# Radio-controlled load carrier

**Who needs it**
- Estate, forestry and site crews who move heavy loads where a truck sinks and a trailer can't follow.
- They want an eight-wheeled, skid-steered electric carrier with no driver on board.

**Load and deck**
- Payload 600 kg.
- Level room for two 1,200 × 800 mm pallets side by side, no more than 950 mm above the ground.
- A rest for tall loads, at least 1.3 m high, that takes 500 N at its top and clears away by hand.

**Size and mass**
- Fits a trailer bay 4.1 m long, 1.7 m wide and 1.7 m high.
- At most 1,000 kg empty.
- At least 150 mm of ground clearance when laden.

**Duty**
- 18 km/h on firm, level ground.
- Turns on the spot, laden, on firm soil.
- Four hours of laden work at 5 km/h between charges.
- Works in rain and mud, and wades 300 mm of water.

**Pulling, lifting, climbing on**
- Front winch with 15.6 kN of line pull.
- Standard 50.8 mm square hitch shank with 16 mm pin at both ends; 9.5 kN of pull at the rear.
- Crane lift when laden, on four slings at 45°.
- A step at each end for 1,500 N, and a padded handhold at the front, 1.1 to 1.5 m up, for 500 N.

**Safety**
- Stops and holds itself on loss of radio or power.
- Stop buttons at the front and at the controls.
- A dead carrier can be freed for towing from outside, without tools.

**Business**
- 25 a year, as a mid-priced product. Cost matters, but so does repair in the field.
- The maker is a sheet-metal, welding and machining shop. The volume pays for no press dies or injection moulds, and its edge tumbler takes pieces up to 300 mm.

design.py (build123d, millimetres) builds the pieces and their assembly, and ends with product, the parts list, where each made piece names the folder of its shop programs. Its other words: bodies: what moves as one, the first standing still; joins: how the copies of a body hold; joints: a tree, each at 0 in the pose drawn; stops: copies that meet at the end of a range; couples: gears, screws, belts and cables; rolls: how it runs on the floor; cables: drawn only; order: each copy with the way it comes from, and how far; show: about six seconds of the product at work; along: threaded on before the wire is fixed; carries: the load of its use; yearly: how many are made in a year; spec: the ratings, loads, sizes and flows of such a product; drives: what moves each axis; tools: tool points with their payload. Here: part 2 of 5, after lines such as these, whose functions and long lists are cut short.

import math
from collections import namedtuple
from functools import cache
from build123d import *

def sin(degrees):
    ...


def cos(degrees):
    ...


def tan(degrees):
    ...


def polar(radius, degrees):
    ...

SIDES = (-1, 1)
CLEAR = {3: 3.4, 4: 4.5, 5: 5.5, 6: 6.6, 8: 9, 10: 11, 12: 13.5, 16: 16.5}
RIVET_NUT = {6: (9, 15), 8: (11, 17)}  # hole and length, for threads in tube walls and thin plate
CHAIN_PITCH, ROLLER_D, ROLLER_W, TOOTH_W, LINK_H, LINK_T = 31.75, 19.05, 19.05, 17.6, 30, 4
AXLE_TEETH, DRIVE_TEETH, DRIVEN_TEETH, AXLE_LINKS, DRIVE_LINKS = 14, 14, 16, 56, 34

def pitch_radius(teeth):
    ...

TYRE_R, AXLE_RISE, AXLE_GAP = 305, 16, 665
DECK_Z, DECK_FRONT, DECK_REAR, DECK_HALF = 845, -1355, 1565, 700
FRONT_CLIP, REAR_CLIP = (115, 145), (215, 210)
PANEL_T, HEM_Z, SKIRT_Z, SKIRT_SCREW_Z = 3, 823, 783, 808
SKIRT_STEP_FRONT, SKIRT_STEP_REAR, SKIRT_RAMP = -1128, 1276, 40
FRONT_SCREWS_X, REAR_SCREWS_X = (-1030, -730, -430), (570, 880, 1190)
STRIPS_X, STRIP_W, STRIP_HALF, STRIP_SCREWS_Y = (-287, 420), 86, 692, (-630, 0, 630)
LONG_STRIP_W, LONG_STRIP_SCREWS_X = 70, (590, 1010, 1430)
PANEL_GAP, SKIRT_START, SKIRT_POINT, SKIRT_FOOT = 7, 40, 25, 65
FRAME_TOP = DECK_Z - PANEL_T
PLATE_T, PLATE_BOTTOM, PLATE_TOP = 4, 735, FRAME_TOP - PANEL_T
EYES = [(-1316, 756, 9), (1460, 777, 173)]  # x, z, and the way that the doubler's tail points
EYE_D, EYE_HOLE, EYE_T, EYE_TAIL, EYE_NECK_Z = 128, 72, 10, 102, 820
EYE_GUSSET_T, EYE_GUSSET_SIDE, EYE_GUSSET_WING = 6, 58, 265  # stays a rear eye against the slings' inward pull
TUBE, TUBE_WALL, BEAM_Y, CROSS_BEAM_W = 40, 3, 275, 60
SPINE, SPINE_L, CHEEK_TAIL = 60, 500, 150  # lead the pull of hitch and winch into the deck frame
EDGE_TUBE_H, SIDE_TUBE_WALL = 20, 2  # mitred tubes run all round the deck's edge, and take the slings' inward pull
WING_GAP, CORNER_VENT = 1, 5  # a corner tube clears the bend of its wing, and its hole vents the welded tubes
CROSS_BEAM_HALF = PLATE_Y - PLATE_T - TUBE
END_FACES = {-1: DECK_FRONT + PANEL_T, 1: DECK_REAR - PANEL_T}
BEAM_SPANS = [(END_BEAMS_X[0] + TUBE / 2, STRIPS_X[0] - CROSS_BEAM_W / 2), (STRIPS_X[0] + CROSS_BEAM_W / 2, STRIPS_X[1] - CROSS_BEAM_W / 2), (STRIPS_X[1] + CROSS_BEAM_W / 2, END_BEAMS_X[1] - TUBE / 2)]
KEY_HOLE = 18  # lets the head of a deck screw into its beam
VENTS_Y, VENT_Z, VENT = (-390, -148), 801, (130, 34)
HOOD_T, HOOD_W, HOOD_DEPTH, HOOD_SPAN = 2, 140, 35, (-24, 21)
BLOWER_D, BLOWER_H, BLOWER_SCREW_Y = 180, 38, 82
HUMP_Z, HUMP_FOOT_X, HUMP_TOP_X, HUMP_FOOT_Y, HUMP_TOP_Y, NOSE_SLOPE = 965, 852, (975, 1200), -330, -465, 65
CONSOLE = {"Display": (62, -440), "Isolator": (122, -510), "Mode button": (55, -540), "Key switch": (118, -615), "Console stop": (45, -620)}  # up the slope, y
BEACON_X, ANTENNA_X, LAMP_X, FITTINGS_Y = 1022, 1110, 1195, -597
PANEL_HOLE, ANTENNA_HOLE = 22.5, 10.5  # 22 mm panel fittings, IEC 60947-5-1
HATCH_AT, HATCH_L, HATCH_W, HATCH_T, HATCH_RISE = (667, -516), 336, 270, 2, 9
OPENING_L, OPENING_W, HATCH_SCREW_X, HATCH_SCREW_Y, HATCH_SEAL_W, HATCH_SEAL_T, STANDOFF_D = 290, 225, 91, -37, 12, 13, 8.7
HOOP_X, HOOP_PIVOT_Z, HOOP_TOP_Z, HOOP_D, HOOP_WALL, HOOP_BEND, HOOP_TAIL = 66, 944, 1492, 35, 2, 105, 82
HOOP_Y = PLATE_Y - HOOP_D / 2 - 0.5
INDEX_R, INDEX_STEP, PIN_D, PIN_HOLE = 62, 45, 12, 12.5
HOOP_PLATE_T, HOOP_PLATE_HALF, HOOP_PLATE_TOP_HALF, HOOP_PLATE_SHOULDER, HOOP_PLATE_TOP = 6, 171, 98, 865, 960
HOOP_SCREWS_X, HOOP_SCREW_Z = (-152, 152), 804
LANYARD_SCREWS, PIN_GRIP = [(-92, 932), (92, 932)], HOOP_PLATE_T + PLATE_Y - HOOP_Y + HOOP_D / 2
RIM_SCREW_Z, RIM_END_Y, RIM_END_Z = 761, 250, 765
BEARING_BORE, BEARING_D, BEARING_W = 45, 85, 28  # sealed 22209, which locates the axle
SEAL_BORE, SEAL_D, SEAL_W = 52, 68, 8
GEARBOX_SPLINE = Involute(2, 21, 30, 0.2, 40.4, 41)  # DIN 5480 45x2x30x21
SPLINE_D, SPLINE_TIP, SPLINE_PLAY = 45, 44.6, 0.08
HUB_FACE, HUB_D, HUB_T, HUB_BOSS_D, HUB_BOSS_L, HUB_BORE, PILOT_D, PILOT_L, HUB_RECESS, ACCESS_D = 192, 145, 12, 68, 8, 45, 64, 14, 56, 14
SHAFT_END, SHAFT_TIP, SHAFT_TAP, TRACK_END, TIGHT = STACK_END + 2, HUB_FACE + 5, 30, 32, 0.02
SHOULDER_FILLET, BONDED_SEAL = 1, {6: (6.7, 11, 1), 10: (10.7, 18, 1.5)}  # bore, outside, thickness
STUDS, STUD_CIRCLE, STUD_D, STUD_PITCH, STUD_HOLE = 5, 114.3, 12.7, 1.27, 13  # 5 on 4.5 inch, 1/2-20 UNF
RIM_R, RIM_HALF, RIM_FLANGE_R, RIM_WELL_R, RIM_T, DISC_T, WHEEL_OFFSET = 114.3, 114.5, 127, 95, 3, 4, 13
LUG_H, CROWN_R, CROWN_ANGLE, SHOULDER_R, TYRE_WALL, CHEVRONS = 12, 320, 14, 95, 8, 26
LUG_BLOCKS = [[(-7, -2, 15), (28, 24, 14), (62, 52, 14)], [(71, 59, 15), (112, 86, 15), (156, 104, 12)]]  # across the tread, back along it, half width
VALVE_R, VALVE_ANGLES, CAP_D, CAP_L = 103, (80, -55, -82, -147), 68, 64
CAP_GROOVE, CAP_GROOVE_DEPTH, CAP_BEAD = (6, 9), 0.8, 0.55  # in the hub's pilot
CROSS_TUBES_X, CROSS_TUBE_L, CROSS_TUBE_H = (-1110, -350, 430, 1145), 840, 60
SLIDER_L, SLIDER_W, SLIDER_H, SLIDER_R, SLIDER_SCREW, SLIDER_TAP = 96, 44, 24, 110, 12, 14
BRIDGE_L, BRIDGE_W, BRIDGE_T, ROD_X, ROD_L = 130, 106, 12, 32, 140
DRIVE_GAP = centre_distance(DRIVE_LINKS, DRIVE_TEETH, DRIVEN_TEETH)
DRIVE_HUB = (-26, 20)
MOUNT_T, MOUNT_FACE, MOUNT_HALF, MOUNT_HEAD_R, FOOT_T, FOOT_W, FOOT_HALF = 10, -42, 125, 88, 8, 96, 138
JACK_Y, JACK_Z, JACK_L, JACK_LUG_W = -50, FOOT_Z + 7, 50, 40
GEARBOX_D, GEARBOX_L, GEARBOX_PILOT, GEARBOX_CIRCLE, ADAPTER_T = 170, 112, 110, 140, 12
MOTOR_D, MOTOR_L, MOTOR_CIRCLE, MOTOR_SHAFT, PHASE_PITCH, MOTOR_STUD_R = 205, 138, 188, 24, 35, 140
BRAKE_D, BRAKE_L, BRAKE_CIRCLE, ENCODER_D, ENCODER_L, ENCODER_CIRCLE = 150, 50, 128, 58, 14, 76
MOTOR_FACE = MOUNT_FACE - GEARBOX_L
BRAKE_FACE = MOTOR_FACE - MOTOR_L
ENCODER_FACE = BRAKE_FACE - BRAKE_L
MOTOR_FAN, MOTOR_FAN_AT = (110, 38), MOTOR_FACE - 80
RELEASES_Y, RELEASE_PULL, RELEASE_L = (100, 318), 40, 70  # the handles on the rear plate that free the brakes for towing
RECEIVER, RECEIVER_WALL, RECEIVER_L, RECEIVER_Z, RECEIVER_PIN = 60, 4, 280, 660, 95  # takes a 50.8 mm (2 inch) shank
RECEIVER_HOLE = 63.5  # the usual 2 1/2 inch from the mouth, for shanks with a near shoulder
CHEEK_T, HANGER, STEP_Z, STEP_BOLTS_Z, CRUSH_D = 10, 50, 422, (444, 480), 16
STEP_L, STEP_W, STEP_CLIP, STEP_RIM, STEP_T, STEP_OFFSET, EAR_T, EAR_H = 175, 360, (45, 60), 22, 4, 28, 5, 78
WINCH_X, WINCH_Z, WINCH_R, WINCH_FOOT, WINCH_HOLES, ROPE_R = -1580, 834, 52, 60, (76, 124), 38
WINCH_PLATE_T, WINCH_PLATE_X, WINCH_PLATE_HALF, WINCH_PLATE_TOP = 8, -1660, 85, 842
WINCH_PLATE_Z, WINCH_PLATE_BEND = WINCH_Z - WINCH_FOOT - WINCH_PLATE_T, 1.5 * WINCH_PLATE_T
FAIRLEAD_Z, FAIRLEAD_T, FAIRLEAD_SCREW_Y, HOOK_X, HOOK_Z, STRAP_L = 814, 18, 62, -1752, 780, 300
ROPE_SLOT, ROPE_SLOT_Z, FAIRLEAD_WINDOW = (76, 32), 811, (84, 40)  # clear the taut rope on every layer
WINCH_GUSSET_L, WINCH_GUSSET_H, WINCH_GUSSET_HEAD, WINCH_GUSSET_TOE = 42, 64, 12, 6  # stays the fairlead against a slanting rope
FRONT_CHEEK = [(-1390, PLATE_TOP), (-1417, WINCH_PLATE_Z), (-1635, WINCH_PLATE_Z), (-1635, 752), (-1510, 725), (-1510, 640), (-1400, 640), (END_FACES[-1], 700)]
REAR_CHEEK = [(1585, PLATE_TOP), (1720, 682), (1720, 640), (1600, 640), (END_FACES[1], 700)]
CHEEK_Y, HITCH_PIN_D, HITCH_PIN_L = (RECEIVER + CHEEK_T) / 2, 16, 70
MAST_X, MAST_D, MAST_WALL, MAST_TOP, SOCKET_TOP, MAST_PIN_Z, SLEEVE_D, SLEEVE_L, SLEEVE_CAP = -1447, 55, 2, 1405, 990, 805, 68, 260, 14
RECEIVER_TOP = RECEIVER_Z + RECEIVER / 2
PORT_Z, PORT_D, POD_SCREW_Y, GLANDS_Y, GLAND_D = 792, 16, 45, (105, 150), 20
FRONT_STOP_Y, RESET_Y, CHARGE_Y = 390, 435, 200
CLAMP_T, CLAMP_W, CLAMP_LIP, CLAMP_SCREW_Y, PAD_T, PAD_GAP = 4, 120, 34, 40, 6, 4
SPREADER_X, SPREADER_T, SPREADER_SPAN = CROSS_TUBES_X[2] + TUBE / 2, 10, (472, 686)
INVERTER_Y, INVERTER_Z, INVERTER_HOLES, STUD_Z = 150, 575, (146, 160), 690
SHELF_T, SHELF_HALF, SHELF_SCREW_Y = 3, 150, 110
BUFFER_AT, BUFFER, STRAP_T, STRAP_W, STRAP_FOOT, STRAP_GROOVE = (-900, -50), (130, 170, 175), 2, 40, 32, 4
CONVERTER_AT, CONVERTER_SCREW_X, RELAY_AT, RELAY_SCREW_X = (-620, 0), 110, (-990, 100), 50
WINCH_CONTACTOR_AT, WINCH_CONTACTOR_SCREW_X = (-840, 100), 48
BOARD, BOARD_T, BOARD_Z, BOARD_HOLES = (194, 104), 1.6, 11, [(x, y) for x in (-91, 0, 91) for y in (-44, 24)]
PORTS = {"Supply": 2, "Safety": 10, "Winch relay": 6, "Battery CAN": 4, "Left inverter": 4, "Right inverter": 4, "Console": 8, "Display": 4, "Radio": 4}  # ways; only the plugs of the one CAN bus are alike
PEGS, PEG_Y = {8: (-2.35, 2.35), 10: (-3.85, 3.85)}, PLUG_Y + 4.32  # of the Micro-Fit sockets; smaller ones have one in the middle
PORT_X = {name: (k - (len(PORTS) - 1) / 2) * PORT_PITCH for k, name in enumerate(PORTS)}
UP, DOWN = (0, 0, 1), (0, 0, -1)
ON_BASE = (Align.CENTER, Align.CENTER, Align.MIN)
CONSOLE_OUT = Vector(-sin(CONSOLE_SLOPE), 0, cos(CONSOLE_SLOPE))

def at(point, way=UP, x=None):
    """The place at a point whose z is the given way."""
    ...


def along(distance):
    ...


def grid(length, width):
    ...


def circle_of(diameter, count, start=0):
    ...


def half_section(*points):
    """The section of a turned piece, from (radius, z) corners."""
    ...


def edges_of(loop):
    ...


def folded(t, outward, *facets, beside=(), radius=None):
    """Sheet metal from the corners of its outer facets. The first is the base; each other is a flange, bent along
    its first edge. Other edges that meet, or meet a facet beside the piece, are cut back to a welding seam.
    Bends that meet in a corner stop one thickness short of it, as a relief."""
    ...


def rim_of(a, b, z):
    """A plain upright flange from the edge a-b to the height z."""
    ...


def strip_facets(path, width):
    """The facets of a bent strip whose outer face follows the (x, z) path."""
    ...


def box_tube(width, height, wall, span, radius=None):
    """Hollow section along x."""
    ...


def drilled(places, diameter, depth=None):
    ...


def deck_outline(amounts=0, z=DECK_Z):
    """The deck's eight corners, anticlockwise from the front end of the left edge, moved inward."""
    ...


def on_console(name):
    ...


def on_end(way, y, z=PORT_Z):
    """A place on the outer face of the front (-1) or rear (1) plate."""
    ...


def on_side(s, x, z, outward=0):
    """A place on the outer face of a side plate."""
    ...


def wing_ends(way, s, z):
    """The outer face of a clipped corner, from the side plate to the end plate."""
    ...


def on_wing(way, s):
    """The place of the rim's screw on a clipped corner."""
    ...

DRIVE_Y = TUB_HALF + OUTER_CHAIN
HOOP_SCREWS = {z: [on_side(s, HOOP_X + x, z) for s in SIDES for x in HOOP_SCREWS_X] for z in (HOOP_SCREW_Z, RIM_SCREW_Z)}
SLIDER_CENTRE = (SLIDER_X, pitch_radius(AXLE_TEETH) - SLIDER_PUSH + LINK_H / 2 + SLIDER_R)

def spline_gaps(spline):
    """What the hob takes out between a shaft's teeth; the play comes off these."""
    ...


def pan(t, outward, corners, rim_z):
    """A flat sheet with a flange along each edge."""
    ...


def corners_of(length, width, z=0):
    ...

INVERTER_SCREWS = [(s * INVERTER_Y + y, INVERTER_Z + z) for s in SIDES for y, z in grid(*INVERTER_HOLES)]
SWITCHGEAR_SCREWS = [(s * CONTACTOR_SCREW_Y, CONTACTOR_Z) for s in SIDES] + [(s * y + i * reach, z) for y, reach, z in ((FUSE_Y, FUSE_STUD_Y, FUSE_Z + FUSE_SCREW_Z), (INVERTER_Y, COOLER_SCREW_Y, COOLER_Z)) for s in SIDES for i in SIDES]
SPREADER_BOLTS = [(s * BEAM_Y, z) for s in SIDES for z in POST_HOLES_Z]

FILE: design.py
@cache
def make_heat_spreader():
    with BuildPart() as plate:
        with BuildSketch():
            with Locations((0, sum(SPREADER_SPAN) / 2)):
                RectangleRounded(2 * BEAM_Y + TUBE, SPREADER_SPAN[1] - SPREADER_SPAN[0], 10)
        extrude(amount=SPREADER_T)
        drilled(INVERTER_SCREWS + SWITCHGEAR_SCREWS, 6)
        drilled(SPREADER_BOLTS, CLEAR[8])
    return plate.part


STRAP_HALF = BUFFER[0] / 2 + 2 * STRAP_T
STRAP_SCREW_X = STRAP_HALF + STRAP_FOOT - 11
SHELF_SCREWS = [(x, s * SHELF_SCREW_Y) for x in CROSS_TUBES_X[:2] for s in SIDES]
SHELF_FIXINGS = [(x + i * reach, y) for (x, y), reach in ((BUFFER_AT, STRAP_SCREW_X), (CONVERTER_AT, CONVERTER_SCREW_X), (RELAY_AT, RELAY_SCREW_X), (WINCH_CONTACTOR_AT, WINCH_CONTACTOR_SCREW_X)) for i in SIDES]


@cache
def make_front_shelf():
    """Carries the 12 V parts between the two front cross tubes."""
    first, last = CROSS_TUBES_X[:2]
    bend = lambda s: [(first + 35, s * SHELF_HALF, 0), (last - 35, s * SHELF_HALF, 0)]
    ears = lambda s: [(first - 18, s * (SHELF_HALF - 14), 0), (first + 24, s * (SHELF_HALF - 14), 0), *bend(s), (last - 24, s * (SHELF_HALF - 14), 0), (last + 18, s * (SHELF_HALF - 14), 0), (last + 18, s * (CLAMP_W / 2 + 10), 0), (last - 24, s * (CLAMP_W / 2 + 10), 0)]
    with BuildPart() as shelf:
        folded(SHELF_T, UP, ears(-1) + ears(1)[::-1], *[rim_of(*bend(s), -25) for s in SIDES])
        drilled(SHELF_SCREWS + SHELF_FIXINGS, CLEAR[6])
    return shelf.part


@cache
def make_battery_strap():
    half, top = STRAP_HALF, BUFFER[2] - STRAP_GROOVE + STRAP_T
    path = [(-half - STRAP_FOOT, STRAP_T), (-half, STRAP_T), (-half, top), (half, top), (half, STRAP_T), (half + STRAP_FOOT, STRAP_T)]
    with BuildPart() as strap:
        folded(STRAP_T, UP, *strip_facets(path, STRAP_W))
        drilled([(i * STRAP_SCREW_X, 0) for i in SIDES], CLEAR[6])
    return strap.part


@cache
def make_controller_board():
    with BuildPart() as board:
        with BuildSketch():
            RectangleRounded(*BOARD, 3)
        extrude(amount=BOARD_T)
        drilled(BOARD_HOLES, 3.2)
        drilled([(PORT_X[name] + peg, PEG_Y) for name, ways in PORTS.items() for peg in PEGS.get(ways, (0,))], 3)
    return board.part


# ---------------------------------------------------------------- deck frame

EYE_SCREWS = [(x + EYE_TAIL * cos(turn), z + EYE_TAIL * sin(turn)) for x, z, turn in EYES]


@cache
def make_side_plate():
    """Runs on past the deck's corners as the lifting eyes."""
    front, rear = DECK_FRONT + FRONT_CLIP[0] + PANEL_T, DECK_REAR - REAR_CLIP[0] - PANEL_T
    (x0, z0, _), (x1, _, _) = EYES
    with BuildPart() as plate:
        with BuildSketch():
            Polygon((x0, z0 - 55), (front, PLATE_BOTTOM), (x1, PLATE_BOTTOM), (x1, EYE_NECK_Z), (rear, EYE_NECK_Z), (rear, PLATE_TOP), (front, PLATE_TOP), (front, EYE_NECK_Z), (x0, EYE_NECK_Z), align=None)
            with Locations(*[eye[:2] for eye in EYES]):
                Circle(EYE_D / 2)
                Circle(EYE_HOLE / 2, mode=Mode.SUBTRACT)
        extrude(amount=PLATE_T)
        drilled([(x, SKIRT_SCREW_Z) for x in FRONT_SCREWS_X + REAR_SCREWS_X], RIVET_NUT[6][0])
        drilled([(x, RIM_SCREW_Z) for x in FRONT_SCREWS_X + REAR_SCREWS_X], CLEAR[6])
        drilled([(HOOP_X + x, z) for x in HOOP_SCREWS_X for z in HOOP_SCREWS], CLEAR[8])
        drilled(EYE_SCREWS, CLEAR[10])
    return plate.part


@cache
def make_eye_doubler():
    """Welded to the side plate; a screw closes the tapped hole in its tail."""
    with BuildPart() as eye:
        with BuildSketch():
            Circle(EYE_D / 2 - 5)
            Polygon(polar(EYE_D / 2 - 5, -60), (EYE_TAIL + 6, -14), (EYE_TAIL + 6, 14), polar(EYE_D / 2 - 5, 60), align=None)
            with Locations((EYE_TAIL, 0)):
                Circle(17)
        extrude(amount=EYE_T)
        Hole(EYE_HOLE / 2)
        drilled([(EYE_TAIL, 0)], 10)
    return eye.part


@cache
def make_eye_gusset():
    """Drawn for the left side, about the corner between the side plate and the rear plate's wing."""
    side, end = wing_ends(1, -1, 0)
    tip = (end - side).normalized() * EYE_GUSSET_WING
    with BuildPart() as gusset:
        with BuildSketch():
            Polygon((0, 0), (EYE_GUSSET_SIDE, 0), (tip.X + 10, tip.Y - 10), (tip.X, tip.Y), align=None)
        extrude(amount=EYE_GUSSET_T / 2, both=True)
    return gusset.part


def end_plate(way, pods, fittings, fitting_d, screws=()):
    """The plate across one end of the deck, with a wing along each clipped corner, a slot for each cheek and two vents."""
    corners = [Vector(p) for p in deck_outline(PANEL_T, PLATE_TOP)]
    tip, left, right, other_tip = corners[1:5] if way > 0 else (corners[0], *corners[7:4:-1])
    reach = 1 - PLATE_T / abs(tip.Y - left.Y)
    low = lambda p: (p.X, p.Y, PLATE_BOTTOM)
    wing = lambda root, end: [root, low(root), low(root + (end - root) * reach), root + (end - root) * reach]
    with BuildPart() as plate:
        folded(PLATE_T, (way, 0, 0), [left, right, low(right), low(left)], wing(left, tip), wing(right, other_tip))
        drilled([place for s in SIDES for place in (on_end(way, s * RIM_END_Y, RIM_END_Z), on_wing(way, s))] + list(screws), CLEAR[6], PLATE_T + 1)
        drilled([on_end(way, y) for y in pods], PORT_D + 0.5, PLATE_T + 1)
        drilled([on_end(way, y, VENT_Z) for y in fittings], fitting_d + 0.5, PLATE_T + 1)
        with BuildSketch(*[Plane(on_end(way, y, VENT_Z)) for y in VENTS_Y]):
            RectangleRounded(*VENT, 6)
        extrude(amount=-PLATE_T, mode=Mode.SUBTRACT)
        drilled([on_end(way, y + s * POD_SCREW_Y) for y in pods for s in SIDES], RIVET_NUT[6][0], PLATE_T + 1)
        with Locations(*[(END_FACES[way], s * CHEEK_Y, FRAME_TOP - SPINE) for s in SIDES]):
            Box(3 * PLATE_T, CHEEK_T + 0.6, SPINE, align=ON_BASE, mode=Mode.SUBTRACT)
    return plate.part


BLOWER_SCREWS = [on_end(1, y + s * BLOWER_SCREW_Y, VENT_Z) for y in VENTS_Y for s in SIDES]


@cache
def make_front_plate():
    return end_plate(-1, [FRONT_STOP_Y], GLANDS_Y, GLAND_D)


@cache
def make_rear_plate():
    return end_plate(1, [RESET_Y, CHARGE_Y], RELEASES_Y, PORT_D, BLOWER_SCREWS)


@cache
def make_vent_hood():
    """Drawn on its plate, with its top on +y; it is open below."""
    (low, high), half = HOOD_SPAN, HOOD_W / 2
    face = [(half, low, HOOD_DEPTH), (half, high, HOOD_DEPTH), (-half, high, HOOD_DEPTH), (-half, low, HOOD_DEPTH)]
    with BuildPart() as hood:
        folded(HOOD_T, UP, face, *[rim_of(a, b, 0) for a, b in zip(face, face[1:])])
    return hood.part


Run = namedtuple("Run", "start way length mitres")


def edge_runs():
    """The middle lines of the five tubes along the deck's left edge, from the front cheek to the rear one."""
    inward = PANEL_T + PLATE_T + TUBE / 2
    corners = [Vector(p) for p in deck_outline((inward, inward + WING_GAP) * 4, FRAME_TOP - EDGE_TUBE_H / 2)]
    on_cheek = lambda corner: Vector(corner.X, -CHEEK_Y - CHEEK_T / 2, corner.Z)
    line = [on_cheek(corners[7]), corners[7], *corners[:3], on_cheek(corners[2])]
    steps = [b - a for a, b in zip(line, line[1:])]
    mitres = [0, *[a.get_angle(b) / 2 for a, b in zip(steps, steps[1:])], 0]
    return [Run(start, step.normalized(), step.length, ends) for start, step, ends in zip(line, steps, zip(mitres, mitres[1:]))]


FRONT_END_RUN, FRONT_CORNER_RUN, SIDE_RUN, REAR_CORNER_RUN, REAR_END_RUN = edge_runs()


def edge_tube(run, wall, vent=0):
    """Drawn along x, with the deck's inside on +y. It is shallow, so that the cooling air passes under it."""
    first, last = run.mitres
    with BuildPart() as tube:
        box_tube(TUBE, EDGE_TUBE_H, wall, (-TUBE, run.length + TUBE))
        split(bisect_by=Plane((0, 0, 0), z_dir=(cos(first), -sin(first), 0)))
        split(bisect_by=Plane((run.length, 0, 0), z_dir=(-cos(last), -sin(last), 0)))
        if vent:
            drilled([at((run.length / 2, TUBE / 2, 0), (0, 1, 0))], vent, wall + 1)
    return tube.part


@cache
def make_side_tube():
    return edge_tube(SIDE_RUN, SIDE_TUBE_WALL)


@cache
def make_front_corner_tube():
    return edge_tube(FRONT_CORNER_RUN, TUBE_WALL, CORNER_VENT)


@cache
def make_rear_corner_tube():
    return edge_tube(REAR_CORNER_RUN, TUBE_WALL, CORNER_VENT)


def deck_beam(width, span, post_screws=(), strip_screws=()):
    with BuildPart() as beam:
        box_tube(width, TUBE, TUBE_WALL, span)
        if post_screws:
            drilled([(*spot, TUBE / 2) for spot in post_screws], KEY_HOLE, TUBE_WALL + 1)
            drilled([(*spot, -TUBE / 2) for spot in post_screws], CLEAR[10], TUBE_WALL + 1)
        if strip_screws:
            drilled([(x, 0, TUBE / 2) for x in strip_screws], RIVET_NUT[6][0], TUBE_WALL + 1)
    return beam.part


@cache
def make_cross_beam():
    return deck_beam(CROSS_BEAM_W, (-CROSS_BEAM_HALF, CROSS_BEAM_HALF), [(s * BEAM_Y, STRIPS_X[1] - CROSS_TUBES_X[2]) for s in SIDES], STRIP_SCREWS_Y)


@cache
def make_end_beam():
    return edge_tube(REAR_END_RUN, TUBE_WALL)


@cache
def make_long_end_beam():
    return edge_tube(FRONT_END_RUN, TUBE_WALL)


@cache
def make_spine():
    with BuildPart() as spine:
        box_tube(SPINE, SPINE, TUBE_WALL, (-SPINE_L, 0))
    return spine.part


@cache
def make_spine_beam():
    return deck_beam(CROSS_BEAM_W, (TUBE / 2 - BEAM_Y, BEAM_Y - TUBE / 2))


@cache
def make_front_beam():
    return deck_beam(TUBE, BEAM_SPANS[0], [(x, 0) for x in CROSS_TUBES_X[:2]])


@cache
def make_middle_beam():
    return deck_beam(TUBE, BEAM_SPANS[1])


@cache
def make_rear_beam():
    return deck_beam(TUBE, BEAM_SPANS[2], [(CROSS_TUBES_X[3], 0)], LONG_STRIP_SCREWS_X)


# ---------------------------------------------------------------- hitches, steps, winch plate and front post


def cheek(way, corners):
    """Its tail passes the end plate above the tub's rim, and laps the spine."""
    face, tail = END_FACES[way], END_FACES[way] - way * CHEEK_TAIL
    with BuildPart() as plate:
        with BuildSketch():
            Polygon(*corners, (face, FRAME_TOP - SPINE), (tail, FRAME_TOP - SPINE), (tail, PLATE_TOP), align=None)
        extrude(amount=CHEEK_T / 2, both=True)
    return plate.part


@cache
def make_front_cheek():
    return cheek(-1, FRONT_CHEEK)


@cache
def make_rear_cheek():
    return cheek(1, REAR_CHEEK)


def pinned_tube(size, wall, span, pins, diameter):
    with BuildPart() as tube:
        box_tube(size, size, wall, span, wall + 2)
        drilled([at((x, 0, 0), (0, 1, 0)) for x in pins], diameter)
    return tube.part


@cache
def make_receiver():
    return pinned_tube(RECEIVER, RECEIVER_WALL, (-RECEIVER_L, 0), [-RECEIVER_PIN, -RECEIVER_HOLE], CLEAR[16])


@cache
def make_step_hanger():
    return pinned_tube(HANGER, TUBE_WALL, (0, RECEIVER_Z - RECEIVER / 2 - STEP_Z), [z - STEP_Z for z in STEP_BOLTS_Z], CRUSH_D)


@cache
def make_crush_tube():
    # Welded through the hanger and dressed flush, so that a step's bolt clamps solid steel
    with BuildPart() as tube:
        Cylinder(CRUSH_D / 2, HANGER)
        Hole(CLEAR[10] / 2)
    return tube.part


@cache
def make_mast_socket():
    with BuildPart() as socket:
        add(pinned_tube(RECEIVER, MAST_WALL, (0, SOCKET_TOP - RECEIVER_TOP), [MAST_PIN_Z - RECEIVER_TOP], CLEAR[16]))
        drilled([(10, 0)], 7)  # lets the rain out
    return socket.part


@cache
def make_mast():
    with BuildPart() as mast:
        Cylinder(MAST_D / 2, MAST_TOP - SLEEVE_CAP - RECEIVER_TOP, align=ON_BASE)
        Hole(MAST_D / 2 - MAST_WALL)
        drilled([at((0, 0, MAST_PIN_Z - RECEIVER_TOP), (0, 1, 0))], CLEAR[16])
    return mast.part


@cache
def make_step():
    (x, y), (dx, dy) = (STEP_L / 2, STEP_W / 2), STEP_CLIP
    half = [(dx - x, -y, 0), (x - dx, -y, 0), (x, dy - y, 0), (x, y - dy, 0)]
    with BuildPart() as step:
        pan(STEP_T, UP, half + [(-a, -b, 0) for a, b, _ in half], -STEP_RIM)
        with BuildSketch():
            with GridLocations(36, 184, 3, 2):
                SlotOverall(88, 14, rotation=90)
        extrude(amount=-STEP_T, mode=Mode.SUBTRACT)
    return step.part


@cache
def make_step_ear():
    with BuildPart() as ear:
        with BuildSketch() as sketch:
            Rectangle(HANGER, EAR_H, align=(Align.CENTER, Align.MIN))
            fillet(sketch.vertices().group_by(Axis.Y)[-1], 12)
        extrude(amount=EAR_T / 2, both=True)
        drilled([(0, z - STEP_Z) for z in STEP_BOLTS_Z], CLEAR[10])
    return ear.part


@cache
def make_winch_plate():
    """Winch foot 76 x 124, four M8."""
    front, rear = WINCH_PLATE_X, MAST_X - RECEIVER / 2
    with BuildPart() as plate:
        folded(WINCH_PLATE_T, DOWN, *strip_facets([(rear, WINCH_PLATE_Z), (front, WINCH_PLATE_Z), (front, WINCH_PLATE_TOP)], 2 * WINCH_PLATE_HALF), radius=WINCH_PLATE_BEND)
        drilled([(WINCH_X + x, y, WINCH_PLATE_Z) for x, y in grid(*WINCH_HOLES)], CLEAR[8], WINCH_PLATE_T + 1)
        drilled([at((front, s * FAIRLEAD_SCREW_Y, FAIRLEAD_Z), (1, 0, 0)) for s in SIDES], 8, WINCH_PLATE_T + 1)
        with BuildSketch(Plane.YZ.offset(front)):
            with Locations((0, ROPE_SLOT_Z)):
                RectangleRounded(*ROPE_SLOT, 8)
        extrude(amount=WINCH_PLATE_T, mode=Mode.SUBTRACT)
    return plate.part


@cache
def make_winch_gusset():
    """It stands behind the winch plate's lip beside the rope's slot, under the drum's flange. Its heel is clipped to clear the bend."""
    with BuildPart() as gusset:
        with BuildSketch():
            Polygon((0, WINCH_PLATE_BEND), (WINCH_PLATE_BEND, 0), (WINCH_GUSSET_L, 0), (WINCH_GUSSET_L, WINCH_GUSSET_TOE), (WINCH_GUSSET_HEAD, WINCH_GUSSET_H), (0, WINCH_GUSSET_H), align=None)
        extrude(amount=WINCH_PLATE_T / 2, both=True)
    return gusset.part


# ---------------------------------------------------------------- deck panels, cover and hoop

CORNERS = deck_outline()
SKIRT_SCREWS = {s: {x: on_side(s, x, SKIRT_SCREW_Z, PANEL_T) for x in FRONT_SCREWS_X + REAR_SCREWS_X} for s in SIDES}


def strip_end(strip, way, s):
    """Where a panel that lies this way from a cross strip ends: two corners of its top, then three of its skirt."""
    x, y = STRIPS_X[strip], s * DECK_HALF
    start = (x + way * SKIRT_START, y, DECK_Z)
    return [(x + way * PANEL_GAP, y - s * (SKIRT_START + 5), DECK_Z), start], [start, (x + way * SKIRT_POINT, y, HEM_Z), (x + way * SKIRT_FOOT, y, SKIRT_Z)]


def skirt_step(corner, x):
    """The lower edge of a skirt, from a corner of the deck to its full depth."""
    return [(*corner[:2], HEM_Z), (x, corner[1], HEM_Z), (x - math.copysign(SKIRT_RAMP, x), corner[1], SKIRT_Z)]


def hemmed_end(before, after):
    """A panel's corners before and after the notch that lets the cheeks by, from +y to -y: its outline there, and its hems."""
    x, half = after[0][0], CHEEK_Y + CHEEK_T
    root = x - math.copysign(2 * PANEL_T, x)
    before, after = [*before, (x, half, DECK_Z)], [(x, -half, DECK_Z), *after]
    return [*before, (root, half, DECK_Z), (root, -half, DECK_Z), *after], [rim_of(a, b, HEM_Z) for run in (before, after) for a, b in zip(run, run[1:])]


@cache
def make_front_panel():
    left, right = strip_end(0, -1, -1), strip_end(0, -1, 1)
    nose, hems = hemmed_end(CORNERS[5:7], [CORNERS[7], CORNERS[0]])
    skirts = [[end[0], corner, *skirt_step(corner, SKIRT_STEP_FRONT), *end[:0:-1]] for end, corner in ((left[1], nose[-1]), (right[1], nose[0]))]
    with BuildPart() as panel:
        folded(PANEL_T, UP, right[0] + nose + left[0][::-1], *skirts, *hems)
        drilled([SKIRT_SCREWS[s][x] for s in SIDES for x in FRONT_SCREWS_X], CLEAR[6], PANEL_T + 1)
    return panel.part


@cache
def make_middle_panel():
    """Its skirts stop at the hoop plates."""
    halves, skirts = [], []
    for s in SIDES:
        ends = [strip_end(0, 1, s), strip_end(1, -1, s)]
        stops = [(HOOP_X + i * (HOOP_PLATE_HALF + 1), s * DECK_HALF, DECK_Z) for i in SIDES]
        halves.append([*ends[0][0], stops[0], *[(x, y - s * 2 * PANEL_T, z) for x, y, z in stops], stops[1], *ends[1][0][::-1]])
        skirts += [[end[0], stop, (*stop[:2], SKIRT_Z), *end[:0:-1]] for (_, end), stop in zip(ends, stops)]
    with BuildPart() as panel:
        folded(PANEL_T, UP, halves[0] + halves[1][::-1], *skirts)
    return panel.part


@cache
def make_rear_panel():
    top, end = strip_end(1, 1, 1)
    tail, hems = hemmed_end([CORNERS[4], CORNERS[3]], [(DECK_REAR, PANEL_GAP - BEAM_Y, DECK_Z)])
    with BuildPart() as panel:
        folded(PANEL_T, UP, [*top, *tail, (top[0][0], *tail[-1][1:])], [end[0], tail[0], *skirt_step(tail[0], SKIRT_STEP_REAR), *end[:0:-1]], *hems)
        drilled([SKIRT_SCREWS[1][x] for x in REAR_SCREWS_X], CLEAR[6], PANEL_T + 1)
    return panel.part


@cache
def make_cross_strip():
    """Clamps the edges of two panels to the beam under them."""
    with BuildPart() as strip:
        with BuildSketch() as sketch:
            Rectangle(STRIP_W, 2 * STRIP_HALF)
            fillet(sketch.vertices(), 20)
        extrude(amount=PANEL_T)
        drilled([(0, y) for y in STRIP_SCREWS_Y], CLEAR[6])
    return strip.part


@cache
def make_long_strip():
    first, last = STRIPS_X[1] + STRIP_W / 2 + 1, DECK_REAR - 2 * PANEL_T
    with BuildPart() as strip:
        with BuildSketch():
            with Locations(((first + last) / 2, 0)):
                RectangleRounded(last - first, LONG_STRIP_W, 3)
        extrude(amount=PANEL_T)
        drilled([(x, 0) for x in LONG_STRIP_SCREWS_X], CLEAR[6])
    return strip.part


def cover_facets():
    """The outer facets of the orange cover, each from the edge along which it is bent."""
    rise, edge_y, skew = HUMP_Z - DECK_Z, -BEAM_Y - PANEL_GAP, REAR_CLIP[0] / REAR_CLIP[1]
    foot_out, foot_in = (HUMP_FOOT_X, -DECK_HALF, DECK_Z), (HUMP_FOOT_X, HUMP_FOOT_Y, DECK_Z)
    brow_out, brow_in = (HUMP_TOP_X[0], -DECK_HALF, HUMP_Z), (HUMP_TOP_X[0], HUMP_TOP_Y, HUMP_Z)
    ridge_out, ridge_in = (HUMP_TOP_X[1], -DECK_HALF, HUMP_Z), (HUMP_TOP_X[1] + (DECK_HALF + HUMP_TOP_Y) * skew, HUMP_TOP_Y, HUMP_Z)
    side, end, heel, edge = CORNERS[1], CORNERS[2], (DECK_REAR, HUMP_FOOT_Y, DECK_Z), (DECK_REAR, edge_y, DECK_Z)
    share = (HUMP_FOOT_Y - end[1]) * skew / (side[0] - HUMP_TOP_X[1] - rise / tan(NOSE_SLOPE) + (HUMP_FOOT_Y - HUMP_TOP_Y) * skew)
    nose = (DECK_REAR - share * rise / tan(NOSE_SLOPE), HUMP_FOOT_Y + share * (HUMP_TOP_Y - HUMP_FOOT_Y), DECK_Z + share * rise)
    top, skirt = strip_end(1, 1, -1)
    notch = (HUMP_FOOT_X, edge_y, DECK_Z)
    return {
        "top": [brow_out, ridge_out, ridge_in, brow_in],
        "wall": [brow_out, ridge_out, side, *skirt_step(side, SKIRT_STEP_REAR), *skirt[::-1], foot_out],
        "deck": [top[1], foot_out, foot_in, notch, (top[0][0], edge_y, DECK_Z), top[0]],
        "corner": [ridge_out, ridge_in, nose, end, side],
        "corner hem": rim_of(side, end, HEM_Z),
        "slope": [brow_in, ridge_in, nose, heel, foot_in],
        "ledge": [foot_in, heel, edge, notch],
        "console": [foot_out, brow_out, brow_in, foot_in],
        "nose": [end, heel, nose],
        "nose hem": [end, heel, edge, (*edge[:2], HEM_Z), (*end[:2], HEM_Z)],
    }


def cover_part(outward, *names):
    facets = cover_facets()
    folded(PANEL_T, outward, *[facets[name] for name in names], beside=sorted((facet for name, facet in facets.items() if name not in names), key=lambda facet: -len(set(facet) & {p for name in names for p in facets[name]})))

HATCH_SCREWS = [(HATCH_AT[0] + i * HATCH_SCREW_X, HATCH_AT[1] + HATCH_SCREW_Y) for i in SIDES]


@cache
def make_cover():
    with BuildPart() as cover:
        cover_part(UP, "top", "wall", "deck", "corner", "corner hem", "slope", "ledge")
        with BuildSketch(Plane.XY.offset(DECK_Z)):
            with Locations(HATCH_AT):
                RectangleRounded(OPENING_L, OPENING_W, 12)
                with Locations(*[(i * (HATCH_SCREW_X + 50), HATCH_SCREW_Y) for i in SIDES]):
                    SlotCenterToCenter(100, 36, mode=Mode.SUBTRACT)  # ears for the hatch's screws
        extrude(amount=-PANEL_T, mode=Mode.SUBTRACT)
        drilled([(*spot, DECK_Z) for spot in HATCH_SCREWS], STANDOFF_D, PANEL_T + 1)
        drilled([(x, FITTINGS_Y, HUMP_Z) for x in (BEACON_X, LAMP_X)], PANEL_HOLE, PANEL_T + 1)
        drilled([(ANTENNA_X, FITTINGS_Y, HUMP_Z)], ANTENNA_HOLE, PANEL_T + 1)
        drilled([SKIRT_SCREWS[-1][x] for x in REAR_SCREWS_X], CLEAR[6], PANEL_T + 1)
    return cover.part


@cache
def make_console():
    with BuildPart() as console:
        cover_part(CONSOLE_OUT, "console")
        drilled([on_console(name) for name in CONSOLE], PANEL_HOLE)
    return console.part


@cache
def make_cover_nose():
    with BuildPart() as nose:
        cover_part((1, 0, 0), "nose", "nose hem")
    return nose.part


@cache
def make_hatch():
    with BuildPart() as hatch:
        pan(HATCH_T, UP, corners_of(HATCH_L, HATCH_W, HATCH_RISE + HATCH_T), 0.5)
        drilled([(i * HATCH_SCREW_X, HATCH_SCREW_Y) for i in SIDES], CLEAR[6])
    return hatch.part


@cache
def make_hoop():
    """Drawn about its pivot."""
    top = HOOP_TOP_Z - HOOP_PIVOT_Z
    with BuildPart() as hoop:
        with BuildLine():
            FilletPolyline((0, -HOOP_Y, -HOOP_TAIL), (0, -HOOP_Y, top), (0, HOOP_Y, top), (0, HOOP_Y, -HOOP_TAIL), radius=HOOP_BEND)
        with BuildSketch(Plane((0, -HOOP_Y, -HOOP_TAIL))):
            Circle(HOOP_D / 2)
            Circle(HOOP_D / 2 - HOOP_WALL, mode=Mode.SUBTRACT)
        sweep()
        drilled([at((0, 0, z), (0, 1, 0)) for z in (0, -INDEX_R)], PIN_HOLE)
    return hoop.part


@cache
def make_hoop_plate():
    half = [(HOOP_PLATE_HALF, PLATE_BOTTOM), (HOOP_PLATE_HALF, HOOP_PLATE_SHOULDER), (HOOP_PLATE_TOP_HALF, HOOP_PLATE_TOP)]
    with BuildPart() as plate:
        with BuildSketch() as sketch:
            Polygon(*half, *[(-x, z) for x, z in half[::-1]], align=None)
            fillet(sketch.vertices(), 8)
        extrude(amount=HOOP_PLATE_T / 2, both=True)
        with Locations((0, HOOP_PIVOT_Z)):
            Hole(PIN_HOLE / 2)
            with PolarLocations(INDEX_R, 180 // INDEX_STEP + 1, 180, 180, endpoint=True):
                Hole(PIN_HOLE / 2)
        drilled([(x, z) for x in HOOP_SCREWS_X for z in HOOP_SCREWS], CLEAR[8])
        drilled(LANYARD_SCREWS, 6)
    return plate.part


# ---------------------------------------------------------------- bought: fasteners

FASTENERS = {
    "Flange screw": "ISO4762 M10x45", "Bearing screw": "ISO4762 M10x20", "End bolt": "ISO4017 M12x30", "Gearbox bolt": "ISO4017 M10x25", "Motor screw": "ISO4762 M8x30",
    "Brake screw": "ISO4762 M8x30", "Encoder screw": "ISO4762 M4x12", "Foot bolt": "ISO4017 M10x25", "Jack screw": f"ISO4017 M12x{JACK_L}", "Jack nut": "ISO4035 M12",
    "Slider rod": f"ROD M16x{ROD_L}", "Rod nut": "ISO4032 M16", "Slider screw": "ISO4762 M6x25", "Guard screw": "ISO7380 M6x16", "Tray screw": "ISO7380 M6x16", "Clamp screw": "ISO4762 M6x16",
    "Shelf screw": "ISO4762 M6x16", "Fixing screw": "ISO4762 M6x16", "Pump screw": "ISO4762 M6x16", "Inverter screw": "ISO4762 M6x25", "Switchgear screw": "ISO4762 M6x12",
    "Spreader bolt": "ISO4762 M8x25", "Box screw": "ISO4762 M6x8", "Lid screw": "ISO4762 M4x12", "Board screw": "ISO4762 M3x8", "Radio screw": "ISO7380 M6x20",
    "Deck screw": "ISO4762 M10x16", "Rim screw": "ISO7380 M6x30", "Skirt screw": "ISO7380 M6x16", "Strip screw": "ISO7380 M6x20", "Hoop screw": "ISO7380 M8x20",
    "Long hoop screw": "ISO7380 M8x40", "Lanyard screw": "ISO7380 M6x6", "Eye screw": "ISO7380 M10x12", "Pod screw": "ISO4762 M6x16", "Winch bolt": "ISO4017 M8x20",
    "Fairlead screw": "ISO4762 M8x30", "Cross bolt": "ISO4017 M10x75", "Cross nut": "ISO7040 M10", "Antenna nut": "ISO4035 M10x0.75",
    "Wall bolt": "ISO4017 M8x20", "Case screw": "ISO7380 M6x20", "Blower screw": "ISO7380 M6x12",
}
SOCKET_HEAD = {3: (5.5, 2.5), 4: (7, 3), 6: (10, 5), 8: (13, 6), 10: (16, 8)}  # head, key
BUTTON_HEAD = {6: (10.5, 4), 8: (14, 5), 10: (17.5, 6)}
HEXAGON = {6: (10, 4, 5.2), 8: (13, 5.3, 6.8), 10: (16, 6.4, 8.4), 12: (18, 7.5, 10.8), 16: (24, 10, 14.8)}  # across flats, head, nut


def hexagon(across_flats, z0, z1, mode=Mode.ADD):
    with BuildSketch(Plane.XY.offset(z0)) as section:
        RegularPolygon(across_flats / 2, 6, major_radius=False)
    extrude(section.sketch, z1 - z0, mode=mode)


def round_bar(diameter, z0, z1, spots=((0, 0),), mode=Mode.ADD):
    with Locations(*[(x, y, (z0 + z1) / 2) for x, y in spots]):
        Cylinder(diameter / 2, abs(z1 - z0), mode=mode)


def block(length, width, z0, z1, radius=0, spots=((0, 0),), mode=Mode.ADD):
    with BuildSketch(Plane.XY.offset(z0)) as section:
        with Locations(*spots):
            RectangleRounded(length, width, radius) if radius else Rectangle(length, width)
    extrude(section.sketch, z1 - z0, mode=mode)


@cache
def fastener(name):
    standard, size = FASTENERS[name].split(" M")
    d, _, length = size.partition("x")
    d = int(d)
    with BuildPart() as part:
        if standard == "ISO4762":
            round_bar(SOCKET_HEAD[d][0], 0, d)
            hexagon(SOCKET_HEAD[d][1], 0.45 * d, d, Mode.SUBTRACT)
        elif standard == "ISO7380":
            r, h = BUTTON_HEAD[d][0] / 2, 0.55 * d
            revolve(half_section((0, 0), (r, 0), (r, 0.15 * h), (0.88 * r, 0.42 * h), (0.68 * r, 0.74 * h), (0.45 * r, h), (0, h)), Axis.Z)
            hexagon(BUTTON_HEAD[d][1], 0.4 * h, h, Mode.SUBTRACT)
        elif standard == "ISO4017":
            hexagon(HEXAGON[d][0], 0, HEXAGON[d][1])
        elif standard != "ROD":
            hexagon(HEXAGON[d][0], 0, d / 2 if standard == "ISO4035" else HEXAGON[d][2])
            if standard == "ISO7040":
                round_bar(0.94 * HEXAGON[d][0], 0, HEXAGON[d][2] + 0.3 * d)
            Hole(d / 2)
        if standard in ("ISO4762", "ISO7380", "ISO4017", "ROD"):
            round_bar(d, -int(length), 0)
    return part.part


@cache
def ring(bore, outside, height):
    with BuildPart() as part:
        round_bar(outside, 0, height)
        Hole(bore / 2)
    return part.part


@cache
def flange_nut(d, across_flats, flange, height):
    with BuildPart() as nut:
        round_bar(flange, 0, 1.5)
        hexagon(across_flats, 0, height)
        Hole(d / 2)
    return nut.part


@cache
def rivet_nut(d):
    # Drawn without its thin head and the bulge that setting raises behind the wall
    outside, length = RIVET_NUT[d]
    with BuildPart() as nut:
        round_bar(outside, -length, 0)
        Hole(d / 2)
    return nut.part


@cache
def make_wheel_stud():
    # Its knurl, which bites 0.2 a side, is drawn as a plain shoulder
    with BuildPart() as stud:
        revolve(half_section((0, -HUB_T - 4), (8, -HUB_T - 4), (10, -HUB_T - 2), (10, -HUB_T), (STUD_HOLE / 2 + 0.03, -HUB_T), (STUD_HOLE / 2 + 0.03, -1), (STUD_D / 2, 0), (STUD_D / 2, 22), (0, 22)), Axis.Z)
    return stud.part


@cache
def make_hatch_screw():
    with BuildPart() as screw:
        revolve(half_section((0, -12), (3, -12), (3, 0), (12, 0), (12, 4), (9, 6), (0, 6)), Axis.Z)
        block(18, 2, 4, 6, mode=Mode.SUBTRACT)
    return screw.part


@cache
def make_lock_pin():
    # The two balls that lock it behind the tube are drawn let in
    with BuildPart() as pin:
        revolve(half_section((0, -PIN_GRIP - 9), (4.5, -PIN_GRIP - 9), (PIN_D / 2, -PIN_GRIP - 7), (PIN_D / 2, 0), (12, 0), (12, 4), (8, 7), (8, 14), (11, 17), (11, 20), (4, 20), (4, 24), (0, 24)), Axis.Z)
    return pin.part


CLIP_D, HITCH_CLIP_D = 2, 3
CLIP_Z, HITCH_CLIP_Z = -PIN_GRIP - CLIP_D / 2 - 0.5, -RECEIVER - HITCH_CLIP_D / 2 - 1


@cache
def make_pivot_pin():
    """The same head and shank, with a hole for its clip behind the tube."""
    with BuildPart() as pin:
        add(make_lock_pin())
        drilled([at((0, 0, CLIP_Z), (1, 0, 0))], CLIP_D + 0.2)
    return pin.part


@cache
def make_hitch_pin():
    r = HITCH_PIN_D / 2
    with BuildPart() as pin:
        revolve(half_section((0, -HITCH_PIN_L), (r - 1.5, -HITCH_PIN_L), (r, 3 - HITCH_PIN_L), (r, 0), (12.5, 0), (12.5, 3), (11, 4.5), (0, 4.5)), Axis.Z)
        drilled([at((0, 0, HITCH_CLIP_Z), (1, 0, 0))], HITCH_CLIP_D + 0.2)
    return pin.part


@cache
def r_clip(pin, wire):
    """Its straight leg lies on x, and its bow goes round the pin."""
    k = pin / 12
    r = (pin + wire) / 2 / k
    with BuildPart() as clip:
        with BuildLine():
            FilletPolyline(*[(k * x, k * y) for x, y in ((-14, 0), (30, 0), (30, 11), (18, 11), (5.5, r - 1.1), (0, r + 0.25), (-5.5, r - 1.1), (-12, 10))], radius=4 * k)
        with BuildSketch(Plane.YZ.offset(-14 * k)):
            Circle(wire / 2)
        sweep()
    return clip.part


@cache
def back_nut(d):
    with BuildPart() as nut:
        hexagon(d + 4, 0, 4)
        Hole(d / 2)
    return nut.part


@cache
def make_gland():
    with BuildPart() as gland:
        round_bar(GLAND_D, -10, 0)
        hexagon(GLAND_D + 4, 0, 4)
        revolve(half_section((0, 4), (10, 4), (10, 6), (13, 6), (13, 22), (10, 28), (0, 28)), Axis.Z)
        Hole(6.25)
    return gland.part


# ---------------------------------------------------------------- bought: wheels, bearings and chains


def on_tread(across, lift):
    """(radius, z) on the tyre's casing, this far along it from the middle, and lifted off it."""
    crown = math.radians(CROWN_ANGLE) * CROWN_R
    angle = math.degrees(min(across, crown) / CROWN_R + max(across - crown, 0) / SHOULDER_R)
    centre = (0, 0) if across <= crown else polar(CROWN_R - SHOULDER_R, CROWN_ANGLE)
    r, z = polar((CROWN_R if across <= crown else SHOULDER_R) + lift, angle)
    return TYRE_R - LUG_H - CROWN_R + centre[0] + r, centre[1] + z


def casing(lift, bead):
    """The tyre's section, lifted off its casing and closed through the corners of one bead."""
    crown = math.radians(CROWN_ANGLE) * CROWN_R
    half = [on_tread(across, lift) for across in (crown, crown + 90, crown + 180)] + bead
    with BuildSketch(Plane.XZ) as section:
        with BuildLine():
            for s in SIDES:
                points = [(r, s * z) for r, z in half]
                ThreePointArc(*points[:3])
                Polyline(*points[2:], (half[-1][0], 0))
            ThreePointArc(half[0], on_tread(0, lift), (half[0][0], -half[0][1]))
        make_face()
    return section.sketch


@cache
def make_tyre():
    def lug_section(across, back, half_width, s):
        top = min(LUG_H, 4 + (LUG_BLOCKS[-1][-1][0] - across) / 5) - 0.2
        corner = lambda lift, offset: (*polar(on_tread(across, lift)[0], -90 + (s > 0) * 180 / CHEVRONS - math.degrees((back + offset) / TYRE_R)), s * on_tread(across, lift)[1])
        return Wire.make_polygon([corner(-5, -half_width - 2), corner(-5, half_width + 2), corner(top, half_width - 3), corner(top, 3 - half_width)])

    lugs = [Solid.make_loft([lug_section(*row, s) for row in rows], ruled=True) for rows in LUG_BLOCKS for s in SIDES]
    with BuildPart() as tyre:
        revolve(casing(0, [(RIM_FLANGE_R + 2, RIM_HALF), (RIM_R, RIM_HALF)]), Axis.Z)
        with PolarLocations(0, CHEVRONS):
            add(lugs)
        revolve(casing(-TYRE_WALL, [(RIM_FLANGE_R + 6, RIM_HALF - 14), (RIM_R - 1, RIM_HALF - 14)]), Axis.Z, mode=Mode.SUBTRACT)
    return tyre.part


@cache
def make_rim():
    ledge, disc = RIM_HALF - 26, WHEEL_OFFSET
    tyre_side = [(RIM_WELL_R, ledge - RIM_T), (RIM_R, ledge - RIM_T), (RIM_R, RIM_HALF), (RIM_FLANGE_R - 3, RIM_HALF), (RIM_FLANGE_R, RIM_HALF + 4), (RIM_FLANGE_R, RIM_HALF + 11)]
    open_side = [(RIM_FLANGE_R - RIM_T, RIM_HALF + 11), (RIM_FLANGE_R - RIM_T - 2, RIM_HALF + RIM_T), (RIM_R - RIM_T, RIM_HALF + RIM_T), (RIM_R - RIM_T, ledge), (RIM_WELL_R - RIM_T, ledge)]
    half = tyre_side + open_side
    with BuildPart() as rim:
        revolve(half_section(*half, *[(r, -z) for r, z in half[::-1]]), Axis.Z)
        revolve(half_section((PILOT_D / 2 + 0.15, disc), (76, disc), (86, disc + 10), (RIM_WELL_R - 1, disc + 10), (RIM_WELL_R - 1, disc + 10 + DISC_T), (84, disc + 10 + DISC_T), (74, disc + DISC_T), (PILOT_D / 2 + 0.15, disc + DISC_T)), Axis.Z)
        drilled([(*spot, disc) for spot in circle_of(STUD_CIRCLE, STUDS)], STUD_D + 1, DISC_T + 1)
        drilled([(VALVE_R, 0, ledge)], 9, RIM_T + 1)
    return rim.part


@cache
def make_valve():
    ledge = RIM_HALF - 26
    with BuildPart() as valve:
        revolve(half_section((0, ledge - 7), (6, ledge - 7), (6, ledge - RIM_T), (4.5, ledge - RIM_T), (4.5, ledge), (6, ledge), (3.5, ledge + 16), (3.5, ledge + 38), (5, ledge + 38), (5, ledge + 50), (0, ledge + 50)), Axis.Z)
    return valve.part


@cache
def make_hub_cap():
    bore, catch = PILOT_D / 2 + 0.05, CAP_GROOVE[1] - DISC_T - 0.05
    bead = [(bore, catch), (PILOT_D / 2 - CAP_BEAD, catch - 0.35), (PILOT_D / 2 - CAP_BEAD, catch - 0.8), (bore, catch - 2.8)]
    with BuildPart() as cap:
        revolve(half_section((bore, 0), (CAP_D / 2, 0), (CAP_D / 2, CAP_L - 4), (CAP_D / 2 - 4, CAP_L), (CAP_D / 2 - 9, CAP_L), (CAP_D / 2 - 9, CAP_L - 1), (0, CAP_L - 1), (0, CAP_L - 3), (bore - 3, CAP_L - 3), (bore, CAP_L - 6), *bead), Axis.Z)
    return cap.part


RACE_DEPTH = 6


@cache
def bearing_outer(outside):
    with BuildPart() as outer:
        Cylinder(outside / 2, BEARING_W)
        Sphere(outside / 2 - RACE_DEPTH + 0.04, mode=Mode.SUBTRACT)
    return outer.part


@cache
def bearing_inner(bore, outside):
    """The part of a spherical roller bearing that turns with the shaft."""
    with BuildPart() as inner:
        Sphere(outside / 2 - RACE_DEPTH)
        Box(outside, outside, BEARING_W - 5, mode=Mode.INTERSECT)
        Cylinder(bore / 2 + RACE_DEPTH, BEARING_W)
        Hole(bore / 2)
        chamfer(inner.edges().filter_by(GeomType.CIRCLE).group_by(SortBy.RADIUS)[0], SHOULDER_FILLET + 0.1)
    return inner.part


@cache
def make_shaft_seal():
    with BuildPart() as seal:
        revolve(half_section((SEAL_D / 2, 0), (SEAL_D / 2, SEAL_W), (SEAL_BORE / 2 + 1.5, SEAL_W), (SEAL_BORE / 2 - 0.5, 3), (SEAL_BORE / 2 + 1, 1), (SEAL_BORE / 2 + 3, 1), (SEAL_BORE / 2 + 3.5, 6), (SEAL_D / 2 - 2, 6), (SEAL_D / 2 - 2, 0)), Axis.Z)
    return seal.part


# What a chain runs round, anticlockwise from the origin: centre, radius (negative where it is bent backward), teeth
AXLE_LOOP = (((0, 0), pitch_radius(AXLE_TEETH), AXLE_TEETH), ((AXLE_GAP, 0), pitch_radius(AXLE_TEETH), AXLE_TEETH), (SLIDER_CENTRE, -SLIDER_R - LINK_H / 2, 0))
DRIVE_LOOP = (((0, 0), pitch_radius(DRIVE_TEETH), DRIVE_TEETH), ((DRIVE_GAP, 0), pitch_radius(DRIVEN_TEETH), DRIVEN_TEETH))


def chain_path(loop, grow=0):
    """From the start of the lower run: each straight run and each arc in turn, as (curve, its length in links)."""
    beside = lambda wheel, heading: Vector(wheel[0]) + Vector(polar(wheel[1] + grow, heading - 90))
    spans = [(Vector(b[0]) - Vector(a[0]), a[1] - b[1]) for a, b in edges_of(loop)]
    headings = [math.degrees(math.atan2(span.Y, span.X) + math.asin(narrowing / span.length)) for span, narrowing in spans]
    path = []
    for (last, wheel), (meets, leaves) in zip(edges_of(loop), edges_of(headings)):
        wrap = (leaves - meets) % 360 - 360 * (wheel[1] < 0)
        run, arc = Edge.make_line(beside(last, meets), beside(wheel, meets)), Edge.make_three_point_arc(*[beside(wheel, meets + wrap * k / 2) for k in range(3)])
        path += [(run, run.length / CHAIN_PITCH), (arc, wrap * wheel[2] / 360 or arc.length / CHAIN_PITCH)]
    return path


def chain_rollers(links, loop, start=0):
    """The first roller lies start links along the lower run; the upper run takes what is left over."""
    curves, lengths = zip(*chain_path(loop))
    stretch = 1 + (links - sum(lengths)) / sum(lengths[2:-1])
    lengths = [*lengths[:2], *[length * stretch for length in lengths[2:-1]], lengths[-1]]
    rollers, reach = [], start
    for curve, length in zip(curves, lengths):
        while reach < length and len(rollers) < links:
            rollers.append(curve @ (reach / length))
            reach += 1
        reach -= length
    return rollers


@cache
def roller_chain(links, loop, start=0):
    # The inner plates of its links are drawn as closed bands
    rollers = chain_rollers(links, loop, start)
    outside, inside = (Face(Wire([curve for curve, _ in chain_path(loop, way * LINK_H / 2)])) for way in (1, -1))
    with BuildSketch() as band:
        add(outside)
        add(inside, mode=Mode.SUBTRACT)
    with BuildSketch() as outer_links:
        with Locations(*[Location((p + q) / 2, math.degrees(math.atan2((q - p).Y, (q - p).X))) for p, q in edges_of(rollers)[::2]]):
            SlotCenterToCenter(CHAIN_PITCH, LINK_H - 6)
    with BuildPart() as chain:
        for s in SIDES:
            extrude(along(s * ROLLER_W / 2) * band.sketch, LINK_T, dir=(0, 0, s))
            extrude(along(s * (ROLLER_W / 2 + LINK_T)) * outer_links.sketch, LINK_T, dir=(0, 0, s))
        round_bar(ROLLER_D, -ROLLER_W / 2, ROLLER_W / 2, [(p.X, p.Y) for p in rollers])
    return chain.part


# ---------------------------------------------------------------- bought: drive units, drawn about the middle of the first chain

MOTOR_SCREWS, BRAKE_SCREWS, ENCODER_SCREWS = circle_of(MOTOR_CIRCLE, 4, 45), circle_of(BRAKE_CIRCLE, 3, 0), circle_of(ENCODER_CIRCLE, 2, 0)
PHASES = [-(DRIVE_Y - INVERTER_Y) + k * PHASE_PITCH for k in (-1, 0, 1)]
BRAKE_PLUG, ENCODER_PLUG, SENSOR_X = (BRAKE_D / 2 + 12, BRAKE_FACE - 22), (ENCODER_D / 2 + 10, ENCODER_FACE - 8), 30  # radius, place along the axis
SHROUD_R = MOTOR_D / 2 + 2
FAN_PLUG = (-SHROUD_R - MOTOR_FAN[1] / 2, MOTOR_FAN_AT - MOTOR_FAN[0] / 2 - 10)


@cache
def make_gearbox_case():
    with BuildPart() as case:
        round_bar(GEARBOX_PILOT, MOUNT_FACE, MOUNT_FACE + 8)
        round_bar(GEARBOX_D, MOTOR_FACE, MOUNT_FACE)
        round_bar(MOTOR_D, MOTOR_FACE, MOTOR_FACE + ADAPTER_T)
        revolve(half_section((0, 0), (27.54, 0), (27.54, MOUNT_FACE - 26), (70, MOUNT_FACE - 26), (70, MOTOR_FACE + 20), (20.04, MOTOR_FACE + 20), (20.04, MOTOR_FACE + 4), (55, MOTOR_FACE + 4), (55, MOTOR_FACE), (0, MOTOR_FACE)), Axis.Z, mode=Mode.SUBTRACT)
        drilled([(*spot, MOUNT_FACE) for spot in circle_of(GEARBOX_CIRCLE, 6)], 10, 20)
        round_bar(CLEAR[8], MOTOR_FACE, MOTOR_FACE + ADAPTER_T, MOTOR_SCREWS, Mode.SUBTRACT)
    return case.part


@cache
def make_gearbox_output():
    """Splined shaft, carrier and planets."""
    carrier = MOUNT_FACE - 26.1
    with BuildPart() as output:
        round_bar(SPLINE_TIP, DRIVE_HUB[0], DRIVE_HUB[1] - 2)
        extrude(along(DRIVE_HUB[0]) * spline_gaps(GEARBOX_SPLINE), DRIVE_HUB[1] - DRIVE_HUB[0], dir=UP, mode=Mode.SUBTRACT)
        round_bar(55, carrier, DRIVE_HUB[0])
        round_bar(128, carrier - 14, carrier)
        round_bar(52, MOTOR_FACE + 36, carrier - 14, circle_of(84, 3))
        drilled([(0, 0, DRIVE_HUB[1] - 2)], 12, SHAFT_TAP)
    return output.part


def keyed_shaft(z0, z1, mode=Mode.ADD):
    round_bar(MOTOR_SHAFT, z0, z1, mode=mode)
    block(8, 8, z0, z1, spots=[(MOTOR_SHAFT / 2 - 1, 0)], mode=mode)  # DIN 6885 key 8 x 7


@cache
def make_gearbox_input():
    with BuildPart() as sun:
        round_bar(40, MOTOR_FACE + 5, MOTOR_FACE + 21)
        round_bar(46, MOTOR_FACE + 20.1, MOTOR_FACE + 34)
        round_bar(30, MOTOR_FACE + 34, MOUNT_FACE - 40.2)
        keyed_shaft(MOTOR_FACE, MOTOR_FACE + 32, Mode.SUBTRACT)
    return sun.part


@cache
def make_motor_stator():
    """Its terminal block stands on +y; the fan on -y blows into a shroud, and so along the fins."""
    size, height = MOTOR_FAN
    fan = at((0, -SHROUD_R - height, MOTOR_FAN_AT), (0, 1, 0))
    with BuildPart() as stator:
        round_bar(2 * SHROUD_R, MOTOR_FAN_AT - size / 2 + 10, MOTOR_FAN_AT + size / 2 - 10)
        with Locations(fan):
            Box(size, size - 20, height + 20, align=ON_BASE)
            Box(size, size, height, align=ON_BASE)
        with BuildSketch(Plane(fan)):
            Circle(size / 2 - 12)
            Circle(20, mode=Mode.SUBTRACT)
            Rectangle(size, 4, mode=Mode.SUBTRACT)
        extrude(amount=height + 20, mode=Mode.SUBTRACT)
        round_bar(MOTOR_D - 2, BRAKE_FACE, MOTOR_FACE, mode=Mode.SUBTRACT)
        round_bar(12, FAN_PLUG[1], FAN_PLUG[1] + 12, [(0, FAN_PLUG[0])])
        round_bar(MOTOR_D - 20, BRAKE_FACE, MOTOR_FACE)
        with PolarLocations(MOTOR_D / 2 - 10, 32), Locations((0, 0, BRAKE_FACE + 8)):
            Box(19, 5, MOTOR_L - 24, align=ON_BASE)
        round_bar(MOTOR_D, MOTOR_FACE - 24, MOTOR_FACE)
        round_bar(110, MOTOR_FACE, MOTOR_FACE + 3)
        with Locations(at((0, 80, PHASES[1]), (0, 1, 0))):
            Box(86, 104, MOTOR_STUD_R - 96, align=ON_BASE)
            with Locations(*[(0, k * PHASE_PITCH) for k in (-1, 0, 1)], *[(i * SENSOR_X, 0) for i in SIDES]):
                Cylinder(6, MOTOR_STUD_R - 80, align=ON_BASE)
        round_bar(121, BRAKE_FACE + 24, MOTOR_FACE - 20, mode=Mode.SUBTRACT)
        round_bar(32.08, BRAKE_FACE, MOTOR_FACE + 3, mode=Mode.SUBTRACT)
        drilled([(*spot, MOTOR_FACE) for spot in MOTOR_SCREWS], 8, 22)
        drilled([(*spot, BRAKE_FACE) for spot in BRAKE_SCREWS], 8, 20)
    return stator.part
